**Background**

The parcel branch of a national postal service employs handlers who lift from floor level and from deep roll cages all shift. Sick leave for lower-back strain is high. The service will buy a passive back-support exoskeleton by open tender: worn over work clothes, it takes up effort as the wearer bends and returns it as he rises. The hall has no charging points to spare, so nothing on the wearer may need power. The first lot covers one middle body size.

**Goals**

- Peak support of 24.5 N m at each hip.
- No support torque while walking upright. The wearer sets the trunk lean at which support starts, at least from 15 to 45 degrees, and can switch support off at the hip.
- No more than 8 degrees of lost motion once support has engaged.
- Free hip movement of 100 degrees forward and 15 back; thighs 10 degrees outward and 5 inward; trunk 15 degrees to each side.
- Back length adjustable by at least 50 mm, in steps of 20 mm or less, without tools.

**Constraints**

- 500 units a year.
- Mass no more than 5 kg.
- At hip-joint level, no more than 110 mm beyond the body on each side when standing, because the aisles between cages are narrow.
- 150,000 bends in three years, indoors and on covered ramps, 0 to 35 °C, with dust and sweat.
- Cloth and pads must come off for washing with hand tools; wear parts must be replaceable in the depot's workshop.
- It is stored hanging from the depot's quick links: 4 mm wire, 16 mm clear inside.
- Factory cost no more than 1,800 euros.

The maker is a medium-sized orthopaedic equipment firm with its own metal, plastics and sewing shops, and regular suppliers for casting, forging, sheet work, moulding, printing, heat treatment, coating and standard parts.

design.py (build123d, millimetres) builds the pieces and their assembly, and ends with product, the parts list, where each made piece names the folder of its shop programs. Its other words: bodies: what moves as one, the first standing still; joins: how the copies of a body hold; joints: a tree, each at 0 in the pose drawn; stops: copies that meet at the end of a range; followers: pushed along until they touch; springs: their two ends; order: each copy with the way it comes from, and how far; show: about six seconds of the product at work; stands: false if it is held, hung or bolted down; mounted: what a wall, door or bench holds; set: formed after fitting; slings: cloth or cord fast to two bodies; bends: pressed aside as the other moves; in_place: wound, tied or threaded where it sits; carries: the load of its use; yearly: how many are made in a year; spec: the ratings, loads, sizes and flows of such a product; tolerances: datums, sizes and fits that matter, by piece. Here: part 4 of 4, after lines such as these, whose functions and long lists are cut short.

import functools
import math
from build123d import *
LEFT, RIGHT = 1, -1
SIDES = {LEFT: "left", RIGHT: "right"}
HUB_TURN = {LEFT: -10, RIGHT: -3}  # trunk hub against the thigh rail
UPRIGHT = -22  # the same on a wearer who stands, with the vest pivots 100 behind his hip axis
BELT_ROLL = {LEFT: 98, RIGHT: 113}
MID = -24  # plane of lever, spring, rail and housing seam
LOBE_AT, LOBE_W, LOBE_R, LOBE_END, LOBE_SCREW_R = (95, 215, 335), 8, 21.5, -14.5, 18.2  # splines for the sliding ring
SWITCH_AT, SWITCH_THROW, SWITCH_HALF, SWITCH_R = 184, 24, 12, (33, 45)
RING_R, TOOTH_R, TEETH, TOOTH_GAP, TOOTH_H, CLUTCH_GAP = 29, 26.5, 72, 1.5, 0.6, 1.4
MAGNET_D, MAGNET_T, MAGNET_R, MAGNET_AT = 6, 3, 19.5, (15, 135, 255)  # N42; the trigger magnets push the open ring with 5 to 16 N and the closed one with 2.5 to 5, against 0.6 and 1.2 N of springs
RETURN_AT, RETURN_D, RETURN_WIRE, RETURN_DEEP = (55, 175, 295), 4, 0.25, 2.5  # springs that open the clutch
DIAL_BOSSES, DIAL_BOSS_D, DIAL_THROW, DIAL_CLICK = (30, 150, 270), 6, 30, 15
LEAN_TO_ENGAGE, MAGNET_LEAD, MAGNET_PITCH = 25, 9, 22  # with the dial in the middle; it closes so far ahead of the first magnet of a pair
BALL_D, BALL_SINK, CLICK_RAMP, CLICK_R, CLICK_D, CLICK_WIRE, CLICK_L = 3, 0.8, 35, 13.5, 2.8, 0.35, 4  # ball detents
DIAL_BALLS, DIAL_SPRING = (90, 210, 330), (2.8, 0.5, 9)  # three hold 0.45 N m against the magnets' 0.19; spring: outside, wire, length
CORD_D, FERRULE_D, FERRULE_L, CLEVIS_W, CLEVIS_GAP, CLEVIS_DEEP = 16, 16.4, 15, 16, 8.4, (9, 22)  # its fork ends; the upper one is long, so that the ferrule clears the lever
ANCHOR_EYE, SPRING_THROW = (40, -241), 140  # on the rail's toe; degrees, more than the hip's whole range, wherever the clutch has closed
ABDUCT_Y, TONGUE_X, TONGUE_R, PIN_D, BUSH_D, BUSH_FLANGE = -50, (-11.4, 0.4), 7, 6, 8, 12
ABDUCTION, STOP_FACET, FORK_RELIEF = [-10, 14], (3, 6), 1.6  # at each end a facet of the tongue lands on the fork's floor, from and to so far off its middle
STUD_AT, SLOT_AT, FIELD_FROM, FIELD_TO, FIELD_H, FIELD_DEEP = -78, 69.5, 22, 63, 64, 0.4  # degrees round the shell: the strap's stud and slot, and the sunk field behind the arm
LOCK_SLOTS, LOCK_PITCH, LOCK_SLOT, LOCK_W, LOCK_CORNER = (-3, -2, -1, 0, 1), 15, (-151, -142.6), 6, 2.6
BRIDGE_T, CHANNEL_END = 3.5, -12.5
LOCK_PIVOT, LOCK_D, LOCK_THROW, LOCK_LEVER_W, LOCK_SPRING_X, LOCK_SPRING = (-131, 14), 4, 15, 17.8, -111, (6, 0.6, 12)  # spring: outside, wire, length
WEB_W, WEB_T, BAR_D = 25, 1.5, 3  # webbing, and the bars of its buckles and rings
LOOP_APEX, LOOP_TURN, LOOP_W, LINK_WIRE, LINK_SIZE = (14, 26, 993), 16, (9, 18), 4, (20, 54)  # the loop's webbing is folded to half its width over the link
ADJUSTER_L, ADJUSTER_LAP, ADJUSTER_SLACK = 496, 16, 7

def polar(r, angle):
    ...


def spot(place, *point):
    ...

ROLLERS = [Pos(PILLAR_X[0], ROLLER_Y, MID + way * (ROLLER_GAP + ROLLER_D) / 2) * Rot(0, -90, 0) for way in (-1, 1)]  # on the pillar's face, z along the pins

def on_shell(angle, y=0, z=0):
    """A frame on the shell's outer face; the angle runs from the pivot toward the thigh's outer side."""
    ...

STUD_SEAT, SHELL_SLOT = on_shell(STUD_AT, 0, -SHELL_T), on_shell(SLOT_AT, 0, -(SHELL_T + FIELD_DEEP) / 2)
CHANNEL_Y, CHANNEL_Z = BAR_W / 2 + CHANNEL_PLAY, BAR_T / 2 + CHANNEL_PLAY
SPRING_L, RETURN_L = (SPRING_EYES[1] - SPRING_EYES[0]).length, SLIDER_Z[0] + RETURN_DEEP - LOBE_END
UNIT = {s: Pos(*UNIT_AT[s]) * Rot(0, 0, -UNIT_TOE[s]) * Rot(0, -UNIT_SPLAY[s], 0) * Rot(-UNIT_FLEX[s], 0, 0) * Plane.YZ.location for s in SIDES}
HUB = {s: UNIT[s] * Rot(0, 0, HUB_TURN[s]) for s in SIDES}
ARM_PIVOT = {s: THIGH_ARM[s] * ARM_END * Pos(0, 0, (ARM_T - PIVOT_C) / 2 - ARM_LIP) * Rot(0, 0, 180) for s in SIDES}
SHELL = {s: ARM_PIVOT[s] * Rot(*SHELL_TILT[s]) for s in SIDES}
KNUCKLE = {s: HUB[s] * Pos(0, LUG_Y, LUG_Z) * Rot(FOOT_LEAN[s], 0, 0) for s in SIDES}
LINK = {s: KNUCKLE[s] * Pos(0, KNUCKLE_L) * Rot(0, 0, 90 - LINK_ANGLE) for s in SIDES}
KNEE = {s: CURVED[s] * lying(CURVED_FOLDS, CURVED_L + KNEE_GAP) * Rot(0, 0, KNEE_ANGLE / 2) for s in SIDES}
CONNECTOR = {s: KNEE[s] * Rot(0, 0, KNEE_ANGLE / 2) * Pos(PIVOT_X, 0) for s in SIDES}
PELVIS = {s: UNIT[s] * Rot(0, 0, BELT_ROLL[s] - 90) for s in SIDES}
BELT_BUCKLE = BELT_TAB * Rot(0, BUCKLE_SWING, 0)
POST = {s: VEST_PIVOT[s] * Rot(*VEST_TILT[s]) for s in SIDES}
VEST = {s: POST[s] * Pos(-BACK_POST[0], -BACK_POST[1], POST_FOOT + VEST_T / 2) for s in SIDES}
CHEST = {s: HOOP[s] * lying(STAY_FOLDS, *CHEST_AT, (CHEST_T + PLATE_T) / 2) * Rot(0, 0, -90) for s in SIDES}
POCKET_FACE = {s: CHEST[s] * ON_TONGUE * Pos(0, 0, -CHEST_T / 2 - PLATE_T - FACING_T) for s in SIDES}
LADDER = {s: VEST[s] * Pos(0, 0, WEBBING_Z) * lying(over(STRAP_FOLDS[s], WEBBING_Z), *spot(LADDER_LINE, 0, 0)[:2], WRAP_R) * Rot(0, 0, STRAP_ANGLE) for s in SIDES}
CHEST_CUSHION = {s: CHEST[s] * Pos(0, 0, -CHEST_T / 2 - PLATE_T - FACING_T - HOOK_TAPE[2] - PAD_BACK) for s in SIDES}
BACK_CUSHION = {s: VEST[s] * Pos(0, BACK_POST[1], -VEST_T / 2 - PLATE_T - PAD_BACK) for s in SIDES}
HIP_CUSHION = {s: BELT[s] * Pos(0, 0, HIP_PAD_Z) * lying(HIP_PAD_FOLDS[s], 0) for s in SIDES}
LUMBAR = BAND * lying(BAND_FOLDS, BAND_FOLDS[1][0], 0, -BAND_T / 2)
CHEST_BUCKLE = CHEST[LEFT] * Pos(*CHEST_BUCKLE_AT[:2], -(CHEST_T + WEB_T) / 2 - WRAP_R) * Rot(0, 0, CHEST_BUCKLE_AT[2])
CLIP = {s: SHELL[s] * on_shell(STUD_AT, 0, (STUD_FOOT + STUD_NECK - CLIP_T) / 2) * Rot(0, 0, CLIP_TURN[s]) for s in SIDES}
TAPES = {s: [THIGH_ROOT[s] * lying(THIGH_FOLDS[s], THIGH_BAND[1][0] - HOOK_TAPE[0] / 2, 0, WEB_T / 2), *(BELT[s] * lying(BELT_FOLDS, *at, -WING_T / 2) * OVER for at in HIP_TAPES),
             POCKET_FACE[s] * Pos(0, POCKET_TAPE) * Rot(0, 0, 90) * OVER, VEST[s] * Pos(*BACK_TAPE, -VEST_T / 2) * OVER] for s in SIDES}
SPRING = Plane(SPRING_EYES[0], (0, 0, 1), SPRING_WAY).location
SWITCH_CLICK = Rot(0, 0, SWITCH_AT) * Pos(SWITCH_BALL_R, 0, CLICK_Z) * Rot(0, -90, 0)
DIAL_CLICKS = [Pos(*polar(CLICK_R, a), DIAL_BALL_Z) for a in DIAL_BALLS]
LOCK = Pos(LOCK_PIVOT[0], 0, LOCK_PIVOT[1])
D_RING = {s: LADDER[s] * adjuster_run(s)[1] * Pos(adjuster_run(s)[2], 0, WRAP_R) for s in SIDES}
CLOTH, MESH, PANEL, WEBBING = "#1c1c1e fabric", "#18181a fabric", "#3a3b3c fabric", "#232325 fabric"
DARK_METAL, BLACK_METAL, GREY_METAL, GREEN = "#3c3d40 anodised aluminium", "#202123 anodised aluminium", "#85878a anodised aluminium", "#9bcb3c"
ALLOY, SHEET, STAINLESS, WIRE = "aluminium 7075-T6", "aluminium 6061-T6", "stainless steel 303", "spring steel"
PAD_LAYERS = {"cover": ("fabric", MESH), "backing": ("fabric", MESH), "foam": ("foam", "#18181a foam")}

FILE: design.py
# Pieces of which each side has its own: material and finish.
HANDED = {"shoulder strap": ("fabric", CLOTH), "strap facing": ("fabric", PANEL), "strap webbing": ("fabric", WEBBING),
          "chest wing": ("fabric", PANEL), "side flap": ("fabric", PANEL), "belt wing": ("fabric", PANEL), "thigh strap": ("fabric", MESH), **{f"{at} pad {layer}": stuff for at in ("chest", "hip") for layer, stuff in PAD_LAYERS.items()},
          "vest stay": (SHEET, BLACK_METAL), "pelvic plate": (SHEET, BLACK_METAL),
          "trunk hub": (ALLOY, GREY_METAL), "hub lid": (SHEET, DARK_METAL), "switch": ("PA12", f"{GREEN} plastic"), "sliding ring": ("alloy steel 42CrMo4", "blackened steel"), "fixed ring": ("alloy steel 42CrMo4", "blackened steel"),
          "thigh carrier": (ALLOY, DARK_METAL), "outer housing": ("PC-ABS", "#37383a plastic"), "inner housing": ("PC-ABS", "#37383a plastic")}
# And what is cut for each side from the roll: its name, finish and grams.
ROLL_GOODS = {"adjusting strap": (f"polyester webbing {WEB_W} x {WEB_T}, hot-cut to {ADJUSTER_L}", WEBBING, 11.6), "belt binding": ("polyester binding tape, folded to 4, 750 long", CLOTH, 3),
              "strap binding": ("polyester binding tape, folded to 6, 715 long", CLOTH, 5)}
MADE = {"Yoke": ("fabric", CLOTH), "Chest strap": ("fabric", WEBBING), "Buckle tab": ("fabric", WEBBING), "Back band": ("fabric", CLOTH), "Band panel": ("fabric", PANEL), "Belt strap": ("fabric", WEBBING), "Wing pocket": ("fabric", CLOTH),
        **{f"Back pad {layer}": stuff for layer, stuff in PAD_LAYERS.items()}, **{f"Lumbar pad {layer}": PAD_LAYERS[layer] for layer in ("cover", "foam")},
        "Vest post": (STAINLESS, "stainless steel"), "Connector": ("PA6-GF30", "#323335 plastic"), "Lock lever": ("PA12", "#28292b plastic"), "Upper bar": (ALLOY, "#5c5e62 anodised aluminium"),
        "Knee fitting": (ALLOY, DARK_METAL), "Curved bar": (ALLOY, DARK_METAL), "Foot link": (ALLOY, DARK_METAL), "Knuckle": (ALLOY, DARK_METAL), "Knuckle pin": (STAINLESS, "#1e1e20 blackened stainless steel"), "Foot pin": ("alloy steel 42CrMo4", "nickel steel"),
        "Spring retainer": (SHEET, "aluminium"), "Inner spacer": (STAINLESS, "stainless steel"), "Outer spacer": (STAINLESS, "stainless steel"), "Carrier spacer": (STAINLESS, "stainless steel"), "Thrust spacer": (STAINLESS, "stainless steel"), "Hip axle": (STAINLESS, "stainless steel"),
        "Detent disc": (STAINLESS, "stainless steel"), "Dial": ("PC-ABS", "#96989b plastic"), "Trigger ring": ("PC-ABS", "black plastic"), "Belt spacer": (SHEET, "aluminium"),
        "Lever bush": ("acetal (POM)", "black plastic"), "Roller": ("acetal (POM)", "black plastic"), "Roller pin": ("hardened shaft steel", "steel"), "Spring lever": (ALLOY, BLACK_METAL), "Thigh rail": (ALLOY, BLACK_METAL), "Thigh arm": (ALLOY, DARK_METAL),
        "Shell post": (STAINLESS, "stainless steel"), "Thigh shell": ("PA6", "#77797b plastic"), "Strap stud": (SHEET, f"{GREEN} anodised aluminium"), "Strap clip": ("PA12", "#28292b plastic"),
        "Return spring": (WIRE, "steel"), "Click spring": (WIRE, "steel"), "Dial spring": (WIRE, "steel"), "Lock spring": (WIRE, "steel")}
# Screws in metal go in with medium threadlocker, the ball bearings' outer rings with retaining compound.
STANDARD = {"Plate screw": "ISO7380 M4x8", "Pocket screw": "ISO7380 M4x5", "Knuckle dowel": "ISO2338 4x16", "Post screw": "ISO10642 M4x10", "Vest pivot screw": "ISO7380 M4x6", "Lock screw": "ISO7380 M4x30", "Lock nut": "ISO10511 M4", "Stop screw": "ISO4762 M3x5", "Knee screw": "ISO10642 M4x10",
            "Link screw": "ISO10642 M4x12", "Cover screw": "ISO10642 M3x16", "Lid screw": "ISO10642 M3x8", "Switch ball": "BALL 3", "Dial ball": "BALL 3", "Ring magnet": "MAGNET 6x3", "Trigger magnet": "MAGNET 6x3", "Retainer screw": "ISO7380 M3x6",
            "Bearing inner ring": "BEARING 6802", "Bearing outer ring": "BEARING 6802", "Thigh bearing inner ring": "BEARING 6902", "Thigh bearing outer ring": "BEARING 6902", "Clocking pin": "ISO2338 2x6", "Axle bolt": "ISO4762 M5x50", "Dial stop pin": "ISO2338 3x8", "Dial screw": "TAPPING 2.9x9.5",
            "Pelvic screw": "ISO10642 M4x10", "Abduction pin": "ISO2338 6x22", "Ring screw": "ISO10642 M3x12", "Ring dowel": "ISO2338 3x8", "Spring pin": "ISO2338 6x16",
            "Rail screw": "TAPPING 2.9x22", "Housing screw": "TAPPING 2.9x13", "Arm screw": "ISO10642 M4x16", "Shell pivot screw": "ISO7380 M4x5", "Shell screw": "ISO10642 M4x8", "Stud screw": "ISO10642 M3x10"}
BRIGHT = {**dict.fromkeys(("Lock screw", "Lock nut", "Cover screw", "Lid screw", "Shell screw", "Stud screw"), "stainless steel"), "Dial screw": "stainless steel",  # A2, which the ring's magnets don't feel
          **dict.fromkeys(("Knee screw", "Link screw"), "zinc steel")}  # class 10.9
PIVOT = "spherical plain bearing GEG6C, 6 x 16 x 9, ISO 12240-1"
CIRCLIP = {"bought": "shaft circlip DIN 471 6 x 0.7, groove 5.7 x 0.8", "material": "spring steel", "finish": "blackened spring steel", "grams": 0.14, "flexible": True}
UNITS = {"Quick link": {"bought": "quick link 4 mm, long, stainless", "material": "stainless steel 316", "finish": "stainless steel", "grams": 18},
         "Neck loop": {"bought": f"polyester webbing {LOOP_W[1]} x {WEB_T}, hot-cut to 245", "material": "fabric", "finish": WEBBING, "grams": 4},
         "Ladder buckle": {"bought": "ladder buckle 25 mm, acetal", "material": "pom", "finish": "#2c2d2f plastic", "grams": 3},
         "Hook buckle": {"bought": "G-hook buckle with adjuster 25 mm, steel", "material": WIRE, "finish": "#202123 blackened steel", "grams": 8},
         **{f"Buckle {part}": {"bought": "side-release buckle 25 mm, acetal", "material": "pom", "finish": "#2c2d2f plastic", "grams": grams} for part, grams in (("socket", 4), ("plug", 3.5))},
         **{f"{name} binding": {"bought": f"polyester binding tape, folded to {width}, {length} long", "material": "fabric", "finish": CLOTH, "grams": grams} for name, width, length, grams in (("Neck", 6, 190, 1.3), ("Yoke", 6, 220, 1.5), ("Band", 3, 650, 1.2))},
         "Hook tape": {"bought": "hook-and-loop patch 26 x 34, polyamide", "material": "fabric", "finish": CLOTH, "grams": 0.6},
         "Main spring": {"bought": f"braided rubber expander {CORD_D} x {SPRING_L:.0f} with fork ends, 105 N + 4.75 N/mm, to 680 N", "material": "rubber", "finish": "black fabric", "grams": 60},
         "D-ring": {"bought": "D-ring 25 mm, acetal", "material": "pom", "finish": "black plastic", "grams": 0.9},
         **{f"{at} pivot {part}": {"bought": PIVOT, "material": "bearing steel 100Cr6", "finish": "steel", "grams": grams} for at in ("Vest", "Shell") for part, grams in (("ball", 5.9), ("race", 2.9))},
         "Knuckle circlip": CIRCLIP, "Foot circlip": CIRCLIP, "Roller circlip": CIRCLIP,
         **{name: {"bought": f"flanged composite bush 6 x 8 x {length}, flange 12", "material": "mild steel strip with sintered bronze and PTFE lining", "finish": "tin-plated steel", "grams": grams}
            for name, length, grams in (("Foot bush", 8, 1.79), ("Abduction bush", 4, 1.13))},
         "Knuckle washer": {"bought": "large or penny washer ISO7093 M6, 18 x 1.6, zinc steel", "material": "mild steel", "finish": "zinc steel", "grams": 2.79},
         **{f"{at} washer": {"bought": "large or penny washer ISO7093 M4, 12 x 1, black zinc steel", "material": "mild steel", "finish": "black zinc steel", "grams": 0.77} for at in ("Plate", "Pocket")},
         "Buffer": {"bought": "polyurethane round buffer 6 x 8, 90 Shore A", "material": "rubber", "finish": "black rubber", "grams": 0.3}}
PER_SIDE = {"Plate screw": 2, "Plate washer": 2, "Knuckle dowel": 2, "Dial ball": 3, "Dial spring": 3, "Belt spacer": 4,
            "Knee screw": 4, "Link screw": 2, "Foot bush": 2, "Cover screw": 2, "Ring magnet": 3, "Return spring": 3, "Retainer screw": 3, "Bearing inner ring": 2, "Bearing outer ring": 2, "Inner spacer": 2,
            "Thigh bearing inner ring": 2, "Thigh bearing outer ring": 2, "Roller": 2, "Roller pin": 2, "Roller circlip": 2,
            "Trigger magnet": 6, "Dial screw": 3, "Pelvic screw": 4, "Buffer": 2, "Abduction bush": 2, "Ring screw": 4, "Ring dowel": 2, "Spring pin": 2, "Rail screw": 2, "Housing screw": 3, "Arm screw": 2, "Hook tape": 5}


def copies(s, *names):
    """A side's copies of those pieces; "Buffer 2" is the second one of that side."""
    found = []
    for name in names:
        piece, _, which = name.rpartition(" ") if name[-1].isdigit() else (name, "", "")
        count = PER_SIDE.get(piece, 1)
        if piece in HANDED | ROLL_GOODS:
            found.append(f"{SIDES[s].title()} {piece}-1")
        else:
            found += [f"{piece}-{k + count * (s == RIGHT)}" for k in ([int(which)] if which else range(1, count + 1))]
    return found


def point(s, place, *at):
    x, y, z = spot(place, *(at or (0, 0, 0)))
    return [round(s * x, 3), round(y, 3), round(z, 3)]


def way(s, place, *toward):
    x, y, z = Vector(spot(place, *toward)) - place.position
    return [round(s * x, 5), round(y, 5), round(z, 5)]


def joint(s, name, kind, on, moves, place, axis, limits, **more):
    """Both sides count their angles in the same sense."""
    side, sense = SIDES[s], 1 if kind == "slide" else s
    return {"name": f"{side} {name}", "type": kind, "on": on if on == "vest" else f"{side} {on}", "moves": f"{side} {moves}", "at": point(s, place), "axis": [sense * v for v in way(s, place, *axis)], **({"range": limits} if limits else {}), **more}


X, Y, Z, NX, NY, NZ = (1, 0, 0), (0, 1, 0), (0, 0, 1), (-1, 0, 0), (0, -1, 0), (0, 0, -1)
BALLS, GUIDES = dict(enumerate(DIAL_CLICKS, 1)), dict(enumerate(ROLLERS, 1))
BODIES = {"connector": ["Connector", "Vest pivot race", "Lock screw", "Lock nut", "Lock spring"], "lock": ["Lock lever"],
          "strut": ["Upper bar", "Stop screw", "Knee fitting", "Knee screw", "Curved bar", "Foot link", "Link screw", "Knuckle", "Knuckle pin", "Knuckle dowel", "Knuckle washer", "Knuckle circlip", "Foot bush"],
          "hub": ["trunk hub", "Cover screw", "hub lid", "Lid screw", "Foot pin", "Foot circlip", "Return spring", "Spring retainer", "Retainer screw", "Bearing outer ring", "Outer spacer"],
          "ring": ["sliding ring", "Ring magnet"], "switch": ["switch", "Click spring"], "switch ball": ["Switch ball"],
          "pelvis": ["Hip axle", "Bearing inner ring", "Thigh bearing inner ring", "Inner spacer", "Thrust spacer", "Clocking pin", "Axle bolt", "Detent disc", "Dial stop pin", "belt wing", "belt binding", "hip pad cover", "hip pad backing", "hip pad foam", "Hook tape 2", "Hook tape 3", "Belt spacer", "pelvic plate", "Pelvic screw"],
          "dial": ["Dial", "Trigger ring", "Trigger magnet", "Dial screw", "Dial spring"], **{f"dial ball {k}": [f"Dial ball {k}"] for k in BALLS},
          "carrier": ["thigh carrier", "Thigh bearing outer ring", "Carrier spacer", "Buffer", "Abduction bush", "Roller pin", "Roller circlip"], **{f"roller {k}": [f"Roller {k}"] for k in GUIDES},
          "lever": ["Spring lever", "Lever bush", "fixed ring", "Ring screw", "Ring dowel", "Spring pin 2"],
          "thigh": ["Thigh rail", "Abduction pin", "Spring pin 1", "Main spring", "outer housing", "inner housing", "Rail screw", "Housing screw", "Thigh arm", "Arm screw", "Shell pivot race"],
          "shell": ["Thigh shell", "Shell post", "Shell pivot ball", "Shell pivot screw", "Shell screw", "Strap stud", "Stud screw", "Strap clip", "thigh strap", "Hook tape 1"]}
BELT_REST = {LEFT: ["Back band-1", "Band panel-1", "Band binding-1", "Lumbar pad cover-1", "Lumbar pad foam-1", "Belt strap-1", "Buckle tab-2", "Buckle socket-1", "Buckle plug-1"], RIGHT: []}
JOINS = [("shoulder strap", "strap facing", "sew"), ("strap facing", "strap webbing", "sew"), ("chest wing", "Wing pocket", "sew"),
         ("shoulder strap", "side flap", "sew"), ("adjusting strap", "chest wing", "sew"), ("strap webbing", "Ladder buckle", "sew"), ("adjusting strap", "D-ring", "sew"),
         ("adjusting strap", "Ladder buckle", "tie"), ("thigh strap", "Thigh shell", "tie"),  # threaded and pulled to length; the buckle's bite and the hook tape hold them
         ("belt wing", "belt binding", "sew"), ("shoulder strap", "strap binding", "sew"),
         *((f"{at} pad backing", f"{at} pad {layer}", how) for at in ("hip", "chest", "Back") for layer, how in (("cover", "sew"), ("foam", "glue"))),  # the foam is laminated to its knit, so that it doesn't ruck in the wash
         *((piece, f"Hook tape {k}", "sew") for k, piece in enumerate(("thigh strap", "belt wing", "belt wing", "Wing pocket", "shoulder strap"), 1)),
         *((f"{at} pad backing", f"Hook tape {k}", "sew") for k, at in enumerate(("hip", "hip", "chest", "Back"), 2)),  # the patch's loop half; the pad peels off with it
         ("Connector", "Vest pivot race", "stake"), ("Thigh arm", "Shell pivot race", "press"), ("Knuckle", "Foot bush", "press"), ("Knuckle pin", "Knuckle circlip", "snap"), ("Foot pin", "Foot circlip", "snap"),
         ("trunk hub", "Bearing outer ring", "press"), ("thigh carrier", "Thigh bearing outer ring", "press"), ("thigh carrier", "Roller pin", "press"), *((f"Roller pin {k}", f"Roller circlip {k}", "snap") for k in GUIDES),
         ("sliding ring", "Ring magnet", "glue"), ("Trigger ring", "Trigger magnet", "glue"), ("Hip axle", "Clocking pin", "press"), ("Detent disc", "Dial stop pin", "press"),
         ("thigh carrier", "Buffer", "press"), ("thigh carrier", "Abduction bush", "press"), ("Thigh rail", "Abduction pin", "press"), ("Spring lever", "Lever bush", "press"), ("Spring lever", "Ring dowel", "press"),
         ("Spring lever", "Spring pin 2", "press"), ("Thigh rail", "Spring pin 1", "press"), ("thigh strap", "Strap clip", "sew"),
         ("Strap stud", "Strap clip", "snap")]  # the clip swivels on its stud, and is taken off to open the thigh strap
SEAMS = [["Yoke-1", "Left shoulder strap-1", "sew"], ["Yoke-1", "Right shoulder strap-1", "sew"], ["Yoke-1", "Neck loop-1", "sew"], ["Yoke-1", "Yoke binding-1", "sew"], ["Yoke-1", "Neck binding-1", "sew"], ["Chest strap-1", "Right chest wing-1", "sew"], ["Buckle tab-1", "Left chest wing-1", "sew"],
         ["Back band-1", "Left belt wing-1", "sew"], ["Back band-1", "Right belt wing-1", "sew"], ["Belt strap-1", "Right belt wing-1", "sew"], ["Buckle tab-2", "Left belt wing-1", "sew"],
         ["Back band-1", "Band panel-1", "sew"], ["Back band-1", "Band binding-1", "sew"], ["Back band-1", "Lumbar pad cover-1", "sew"], ["Back band-1", "Lumbar pad foam-1", "sew"], ["Buckle tab-2", "Buckle socket-1", "sew"],
         ["Neck loop-1", "Quick link-1", "rests"],  # the loop hangs in the link, which belongs to the stand
         ["Buckle tab-1", "Hook buckle-1", "snap"],  # the tab's eye slips over the hook's barb, and off it again to open the vest
         ["Belt strap-1", "Buckle plug-1", "tie"]]  # threaded round the buckle's bar and pulled to length
CLUTCH_TRAVEL, LENGTH_RANGE = CLUTCH_GAP + TOOTH_H, [-3 * LOCK_PITCH, LOCK_PITCH]
HIP_RANGE, LEAN_RANGE = (-20, 118), [-10, 105]  # thigh against trunk, from standing; belt against trunk, as it hangs
LEAN, KNEES, STOOP = LEAN_TO_ENGAGE - DIAL_CLICK, 2, 65
PEAK_TORQUE, THIGH_FORCE = 24.5, 108  # a side: N m at the hip, and N on the thigh
SPREAD, WORN_BEND, SIDE_BEND = {LEFT: (12.5, -5, 2), RIGHT: (-12, 16, 5)}, {LEFT: 25, RIGHT: 30}, 20
# The balls swing 13 degrees and more each way from the worn pose, or until the connector lies against the vest
PIVOT_RANGE = {LEFT: {"tilt": [-3, 26], "lean": [-15, 10], "turn": [-20, 22]}, RIGHT: {"tilt": [-25, 3], "lean": [-5, 25], "turn": [-20, 25]}}
SHELL_RANGE = {LEFT: {"tilt": [-20, 20], "lean": [-17, 2], "turn": [-8, 26]}, RIGHT: {"tilt": [-12, 14], "lean": [-14, 4], "turn": [-20, 20]}}
GIVE_WAY = {LEFT: [("side flap", "Connector", "Upper bar"), ("thigh strap", "Thigh arm")], RIGHT: [("side flap", "Connector", "Upper bar", "Stop screw", "Lock lever")]}
OPEN = {s: {f"{SIDES[s]} vest pivot.{axis}": angle for axis, angle in zip(PIVOT_RANGE[s], SPREAD[s])} for s in SIDES}
WIDE = {s: {**OPEN[s], f"{SIDES[s]} vest pivot.tilt": 2 * SPREAD[s][0]} for s in SIDES}
OPENED = OPEN[LEFT] | OPEN[RIGHT]
BELT_LEVEL = {f"{SIDES[s]} trunk lean": 180 - UPRIGHT + HUB_TURN[s] - BELT_ROLL[s] for s in SIDES}
WORN = {**OPENED, **BELT_LEVEL, **{f"{SIDES[s]} {name}": value for s in SIDES for name, value in (("side bend", WORN_BEND[s]), ("hip", UPRIGHT - HUB_TURN[s]))}}


def joints(s):
    side = SIDES[s]
    return [joint(s, "vest pivot", "ball", "vest", "connector", POST[s], Z, PIVOT_RANGE[s], holds_by="load", after=WIDE[-s]),
            joint(s, "length lock", "hinge", "connector", "lock", CONNECTOR[s] * LOCK, Y, [0, LOCK_THROW]),
            joint(s, "strut length", "slide", "connector", "strut", CONNECTOR[s], NX, LENGTH_RANGE, after={**OPENED, f"{side} length lock": LOCK_THROW}, holds_by=copies(s, "Lock lever", "Upper bar")),
            joint(s, "side bend", "hinge", "strut", "hub", KNUCKLE[s], X, [min(0, WORN_BEND[s] - SIDE_BEND), WORN_BEND[s] + SIDE_BEND], holds_by="load", after=OPENED),
            joint(s, "trunk lean", "hinge", "hub", "pelvis", UNIT[s], Z, LEAN_RANGE, holds_by="load", after=OPENED),
            joint(s, "hip", "hinge", "hub", "carrier", UNIT[s], NZ, [a + UPRIGHT - HUB_TURN[s] for a in HIP_RANGE], holds_by="load", after=OPENED),
            joint(s, "spring", "hinge", "carrier", "lever", UNIT[s], Z, [0, SPRING_THROW]),
            joint(s, "abduction", "hinge", "carrier", "thigh", UNIT[s] * Pos(0, ABDUCT_Y, MID), NX, ABDUCTION, holds_by="load", after={**WORN, f"{SIDES[-s]} abduction": 10}),
            *(joint(s, f"roller {k}", "hinge", "carrier", f"roller {k}", UNIT[s] * at, Z, None) for k, at in GUIDES.items()),
            joint(s, "shell pivot", "ball", "thigh", "shell", ARM_PIVOT[s], Z, SHELL_RANGE[s], after=OPENED, holds_by=copies(s, "Shell pivot ball", "Shell pivot race")),
            joint(s, "clutch", "slide", "hub", "ring", HUB[s], NZ, [0, CLUTCH_TRAVEL]),  # the magnets close it as the trunk leans, unless the switch's lifts lie under its tabs
            joint(s, "switch", "hinge", "hub", "switch", HUB[s], Z, [-SWITCH_THROW, 0], holds_by=copies(s, "Switch ball", "trunk hub")),
            joint(s, "switch click", "slide", "switch", "switch ball", HUB[s] * SWITCH_CLICK, Z, [0, 1]),
            joint(s, "dial", "hinge", "pelvis", "dial", PELVIS[s], Z, [-DIAL_THROW, DIAL_THROW], holds_by=copies(s, "Dial ball 1", "Detent disc")),
            *(joint(s, f"dial click {k}", "slide", "dial", f"dial ball {k}", PELVIS[s] * at, Z, [0, 1]) for k, at in BALLS.items())]


def stops(s):
    return [{"joint": f"{SIDES[s]} {name}", "at": at, "between": copies(s, *between)} for name, at, *between in (
        ("spring", 0, "Spring lever", "Buffer 1"), ("spring", SPRING_THROW, "Spring lever", "Buffer 2"), ("clutch", 0, "sliding ring", "trunk hub"), ("clutch", CLUTCH_TRAVEL, "sliding ring", "fixed ring"),
        *(("abduction", end, "Thigh rail", "thigh carrier") for end in ABDUCTION),
        ("switch", 0, "switch", "trunk hub"), ("switch", -SWITCH_THROW, "switch", "trunk hub"), ("dial", DIAL_THROW, "Trigger ring", "Dial stop pin"), ("dial", -DIAL_THROW, "Trigger ring", "Dial stop pin"),
        ("strut length", LENGTH_RANGE[0], "Stop screw", "Connector"), ("strut length", LENGTH_RANGE[1], "Stop screw", "Connector"), ("length lock", 0, "Lock lever", "Upper bar"))]


def springs(s):
    seats = [("Main spring", "thigh", "lever", UNIT[s] * SPRING, SPRING_L),
             ("Lock spring", "connector", "lock", CONNECTOR[s] * Pos(LOCK_SPRING_X, 0, CHANNEL_Z + BRIDGE_T), LOCK_SPRING[2]),
             ("Click spring", "switch ball", "switch", HUB[s] * SWITCH_CLICK * Pos(0, 0, BALL_D / 2), CLICK_L),
             *((f"Dial spring {k}", f"dial ball {k}", "dial", PELVIS[s] * at * Pos(0, 0, BALL_D / 2), DIAL_SPRING[2]) for k, at in BALLS.items()),
             *((f"Return spring {k}", "hub", "ring", HUB[s] * Pos(*polar(MAGNET_R, a), LOBE_END), RETURN_L) for k, a in enumerate(RETURN_AT, 1))]
    return [{"copy": copies(s, name)[0], "from": [f"{SIDES[s]} {foot}", point(s, place)], "to": [f"{SIDES[s]} {head}", point(s, place, 0, 0, length)]} for name, foot, head, place, length in seats]


def side_order(s):
    side, unit, hub, link, connector, shell = SIDES[s], UNIT[s], HUB[s], LINK[s], CONNECTOR[s], SHELL[s]

    def put(names, place=None, toward=Z, travel=60):
        names = [c for n in names.split(", ") for c in ([f"@{side} {n[1:]}"] if n[0] == "@" else copies(s, n))]
        return {"put": names, "from": way(s, place, *toward), "travel": travel} if place else {"put": names}

    def group(name, *steps):
        return {"group": f"{side} {name}", "steps": list(steps)}

    def bound(piece):
        return {**put(f"{piece} binding"), "in_place": "wound"}

    def bearings(name, *spacers):
        first, second = (put(f"{name} inner ring {k}, {name} outer ring {k}", unit) for k in (1, 2))
        return [first, *(put(spacer, unit) for spacer in spacers), second]

    return [
        group("carrier", put("thigh carrier"), *bearings("Thigh bearing", "Carrier spacer", "Inner spacer 1"), put("Buffer", unit), put("Abduction bush 1", unit, NX), put("Abduction bush 2", unit, X)),
        group("lever", put("Spring lever"), put("Lever bush", unit, NZ), put("Ring dowel", unit), put("fixed ring", unit), put("Ring screw", unit, NZ)),
        group("ring", put("sliding ring"), put("Ring magnet", unit)),
        group("switch", put("switch"), put("Click spring", hub * SWITCH_CLICK, NZ), put("Switch ball", hub * SWITCH_CLICK, NZ)),
        group("hub", put("trunk hub"), *bearings("Bearing", "Outer spacer", "Inner spacer 2"), put("@ring", unit, NZ), put("Return spring", unit, NZ), put("Spring retainer", unit, NZ), put("Retainer screw", unit, NZ), put("@switch", unit, NZ),
              put("hub lid", unit, NZ), put("Lid screw", unit, NZ), put("Cover screw", unit)),
        group("disc", put("Detent disc"), put("Dial stop pin", unit, NZ)),
        group("trigger", put("Trigger ring"), put("Trigger magnet", unit, NZ)),
        group("dial", put("Dial"), put("Dial spring", unit, NZ), put("Dial ball", unit, NZ), put("@disc", unit, NZ), put("@trigger", unit, NZ), put("Dial screw", unit, NZ)),
        group("arm", put("Thigh arm"), put("Shell pivot race, Shell pivot ball", ARM_PIVOT[s], NZ, 30), put("Shell post", shell, NZ, 30), put("Shell pivot screw", shell)),
        group("shell", put("Thigh shell"), put("Strap stud", shell * on_shell(STUD_AT)), put("Stud screw", shell * STUD_SEAT, NZ, 30)),
        group("connector", put("Connector"), put("Vest pivot race, Vest pivot ball", connector), put("Vest post", POST[s], NZ), put("Vest pivot screw", POST[s])),
        group("knuckle", put("Knuckle"), put("Foot bush 1", KNUCKLE[s], NX), put("Foot bush 2", KNUCKLE[s], X)),
        group("strut", put("Curved bar"), put("Foot link", link), put("Link screw", link), put("Knee fitting", KNEE[s]), put("Upper bar", KNEE[s], NZ), put("Knee screw", KNEE[s]),
              put("@knuckle", KNUCKLE[s], NY), put("Knuckle dowel", link), put("Knuckle pin", link), put("Knuckle washer", link, NZ), put("Knuckle circlip", link, NZ), put("@connector", connector, X, 160), put("Stop screw", connector, NZ),
              put("Lock spring", connector), {**put("Lock lever", connector), "turn": {"at": point(s, connector * LOCK), "axis": [s * v for v in way(s, connector, *Y)], "angle": LOCK_THROW}}, put("Lock screw", connector, Y), put("Lock nut", connector, NY)),
        group("belt", put("belt wing"), bound("belt"), put("Hook tape 2, Hook tape 3", unit, NZ, 20)),
        *(group(f"{at.lower()} pad", put(f"{at} pad backing"), put(f"{at} pad foam", place[s], NZ), put(f"{at} pad cover", place[s], NZ)) for at, place in (("hip", HIP_CUSHION), ("chest", CHEST_CUSHION), ("Back", BACK_CUSHION))),
        group("wing", put("chest wing"), put("Wing pocket", CHEST[s], NZ), put("Hook tape 4", CHEST[s], NZ)),
        group("side", put("Hip axle"), put("Clocking pin", unit), put("@carrier", unit), put("@lever", unit), put("Thrust spacer", unit), put("@hub", unit), put("@dial", unit), put("Axle bolt", unit, NZ),
              put("Thigh rail", unit, NY), put("Abduction pin", unit, NX), {**put("Main spring"), "path": [way(s, unit, 22, 0, 0), way(s, unit, 0, 0, 60)]}, put("Spring pin", unit, NZ, 30),
              put("Roller pin", unit, NX, 110), put("Roller", unit, NX), put("Roller circlip", unit, NX), put("@arm", unit, NZ), put("Arm screw", unit, NZ),
              put("outer housing", unit, Z, 80), put("inner housing", unit, NZ), put("Rail screw, Housing screw", unit, NZ),
              put("@shell", shell, NX), put("Shell screw", shell, NZ), {**put("Strap clip"), "path": [way(s, CLIP[s], -17, 0, 0), way(s, CLIP[s], 0, 0, 20)]}, {**put("thigh strap"), "in_place": "threaded"}, put("Hook tape 1", TAPES[s][0], Y, 40),
              put("@belt", unit, NZ), put("Belt spacer", unit, NZ), put("pelvic plate", unit, NZ), put("Pelvic screw", unit, NZ), put("@hip pad", unit, NZ),
              put("@strut", KNUCKLE[s], Y), put("Foot pin", hub, NX), put("Foot circlip", hub, X)),
        group("vest", put("vest stay"), put("shoulder strap", VEST[s], Z, 10), bound("strap"), {**put("side flap"), "in_place": "wound"}, put("Plate washer", VEST[s], Z, 10), put("Plate screw", VEST[s]),
              put("@wing", POCKET_FACE[s], NY, 70), put("Pocket washer", CHEST[s], NZ, 20), put("Pocket screw", CHEST[s], NZ, 20),
              put("strap facing", LADDER[s]), put("strap webbing", LADDER[s]), put("Ladder buckle", LADDER[s]), {**put("adjusting strap"), "in_place": "threaded"}, put("D-ring", D_RING[s], X),
              put("Hook tape 5", VEST[s], NZ, 20), put("@chest pad", CHEST[s], NZ, 40), put("@back pad", VEST[s], NZ, 20))]


def step(copy, s, place, toward=Z, travel=60):
    return {"put": [copy], "from": way(s, place, *toward), "travel": travel}


def both(name, left, right=None):
    """That joint of each side, counted from the worn pose."""
    return {f"{SIDES[s]} {name}": WORN.get(f"{SIDES[s]} {name}", 0) + value for s, value in ((LEFT, left), (RIGHT, left if right is None else right))}


SHOW = [({**OPENED, **both("side bend", 0)}, 0.6), (WORN, 0.6),  # spread, and put on
        (both("hip", 25, -12), 0.5), (both("hip", -12, 25), 0.7), (both("hip", 0), 0.4),  # walking: the clutches are open
        ({**both("dial", -DIAL_CLICK), **both("abduction", 8)}, 0.3),  # feet apart, and the dial set
        ({**both("hip", LEAN + KNEES), **both("trunk lean", -LEAN)}, 0.4), (both("clutch", CLUTCH_TRAVEL), 0.2),  # the trunk leans, and the magnets close them
        ({**both("hip", LEAN + KNEES + STOOP), **both("spring", STOOP), **both("trunk lean", -LEAN - STOOP / 2)}, 1.2),  # stooping stretches the expanders
        ({**both("hip", LEAN + KNEES), **both("spring", 0), **both("trunk lean", 0)}, 1.1),  # they lift the trunk, and the magnets pass on
        (both("clutch", 0), 0.2), ({**WORN, **both("abduction", 0)}, 0.4)]  # the return springs open the clutches


product = {
    "name": "Passive back-support exoskeleton",
    "yearly": 500,
    "pieces": {**{f"{side.title()} {name}": {"folder": f"{side}_{name.replace(' ', '_')}", "material": material, "finish": finish} for name, (material, finish) in HANDED.items() for side in SIDES.values()},
               **{f"{side.title()} {name}": {"bought": sold_as, "material": "fabric", "finish": finish, "grams": grams} for name, (sold_as, finish, grams) in ROLL_GOODS.items() for side in SIDES.values()},
               **{name: {"folder": name.lower().replace(" ", "_"), "material": material, "finish": finish, **({"set": True} if name == "Connector" else {})} for name, (material, finish) in MADE.items()},
               **{name: {"bought": size, **({"finish": BRIGHT[name]} if name in BRIGHT else {})} for name, size in STANDARD.items()}, **UNITS},
    "bodies": {"vest": ["Yoke-1"], **{f"{SIDES[s]} {body}": copies(s, *names) + (BELT_REST[s] if body == "pelvis" else []) for s in SIDES for body, names in BODIES.items()}},
    "joins": [[*copies(s, a), copy, how] for s in SIDES for a, b, how in JOINS for copy in copies(s, b)] + SEAMS,
    "joints": [j for s in SIDES for j in joints(s)],
    "stops": [stop for s in SIDES for stop in stops(s)],
    "springs": [spring for s in SIDES for spring in springs(s)],
    "followers": [{"joint": f"{SIDES[s]} {name}", "between": copies(s, *between), "toward": -1} for s in SIDES for name, *between in (("switch click", "Switch ball", "trunk hub"), *((f"dial click {k}", f"Dial ball {k}", "Detent disc") for k in BALLS))],
    "slings": [[copy, "left pelvis", "right pelvis"] for copy in ("Back band-1", "Band binding-1", "Belt strap-1")],
    "bends": [copies(s, soft, piece) for s in SIDES for soft, *pieces in (*GIVE_WAY[s], ("Main spring", "Roller 1", "Roller 2", "Spring lever")) for piece in pieces],  # a roller leads the expander aside as the thigh spreads, and it winds onto the lever's rim
    "order": [*side_order(LEFT), *side_order(RIGHT),
              {"put": ["Quick link-1"]}, {"put": ["Neck loop-1"], "in_place": "threaded"}, step("Yoke-1", LEFT, Location(), NY), *({"put": [f"{at} binding-1"], "in_place": "wound"} for at in ("Neck", "Yoke")),
              *(step(f"@{SIDES[s]} vest", s, VEST[s], NZ, 20) for s in SIDES),
              step("Buckle tab-1", LEFT, CHEST_BUCKLE), step("Hook buckle-1", LEFT, CHEST_BUCKLE, NY, 35), {"put": ["Chest strap-1"], "in_place": "threaded"},
              *(each for s in SIDES for each in (step(f"@{SIDES[s]} side", s, POST[s], Z, 200), step(copies(s, "Post screw")[0], s, POST[s], NZ, 30))),
              step("Back band-1", LEFT, Location(), NZ), step("Band panel-1", LEFT, Location(), NZ), {"put": ["Band binding-1"], "in_place": "wound"}, *(step(f"Lumbar pad {layer}-1", LEFT, LUMBAR, NZ, 20) for layer in ("foam", "cover")), step("Buckle tab-2", LEFT, BELT_BUCKLE),
              {**step("Buckle socket-1", LEFT, BELT_BUCKLE), "put": ["Buckle socket-1", "Buckle plug-1"]}, {"put": ["Belt strap-1"], "in_place": "threaded"}],
    "show": [{"move": move, "seconds": seconds} for move, seconds in SHOW],
    "tolerances": {"together": [["Knuckle", "Foot link"], *(["Spring lever", f"{side.title()} fixed ring"] for side in SIDES.values())]},  # the reamer goes through each pair once more before it is dowelled
    "stands": False,
    "mounted": ["Quick link-1"],
    "carries": [{"on": copies(s, "Thigh shell"), "newtons": THIGH_FORCE, "way": way(s, SHELL[s], *Z)} for s in SIDES],
    "spec": {"grams": 4000, "loads": [{"joint": f"{side} spring", "newton_metres": PEAK_TORQUE} for side in SIDES.values()]},
}
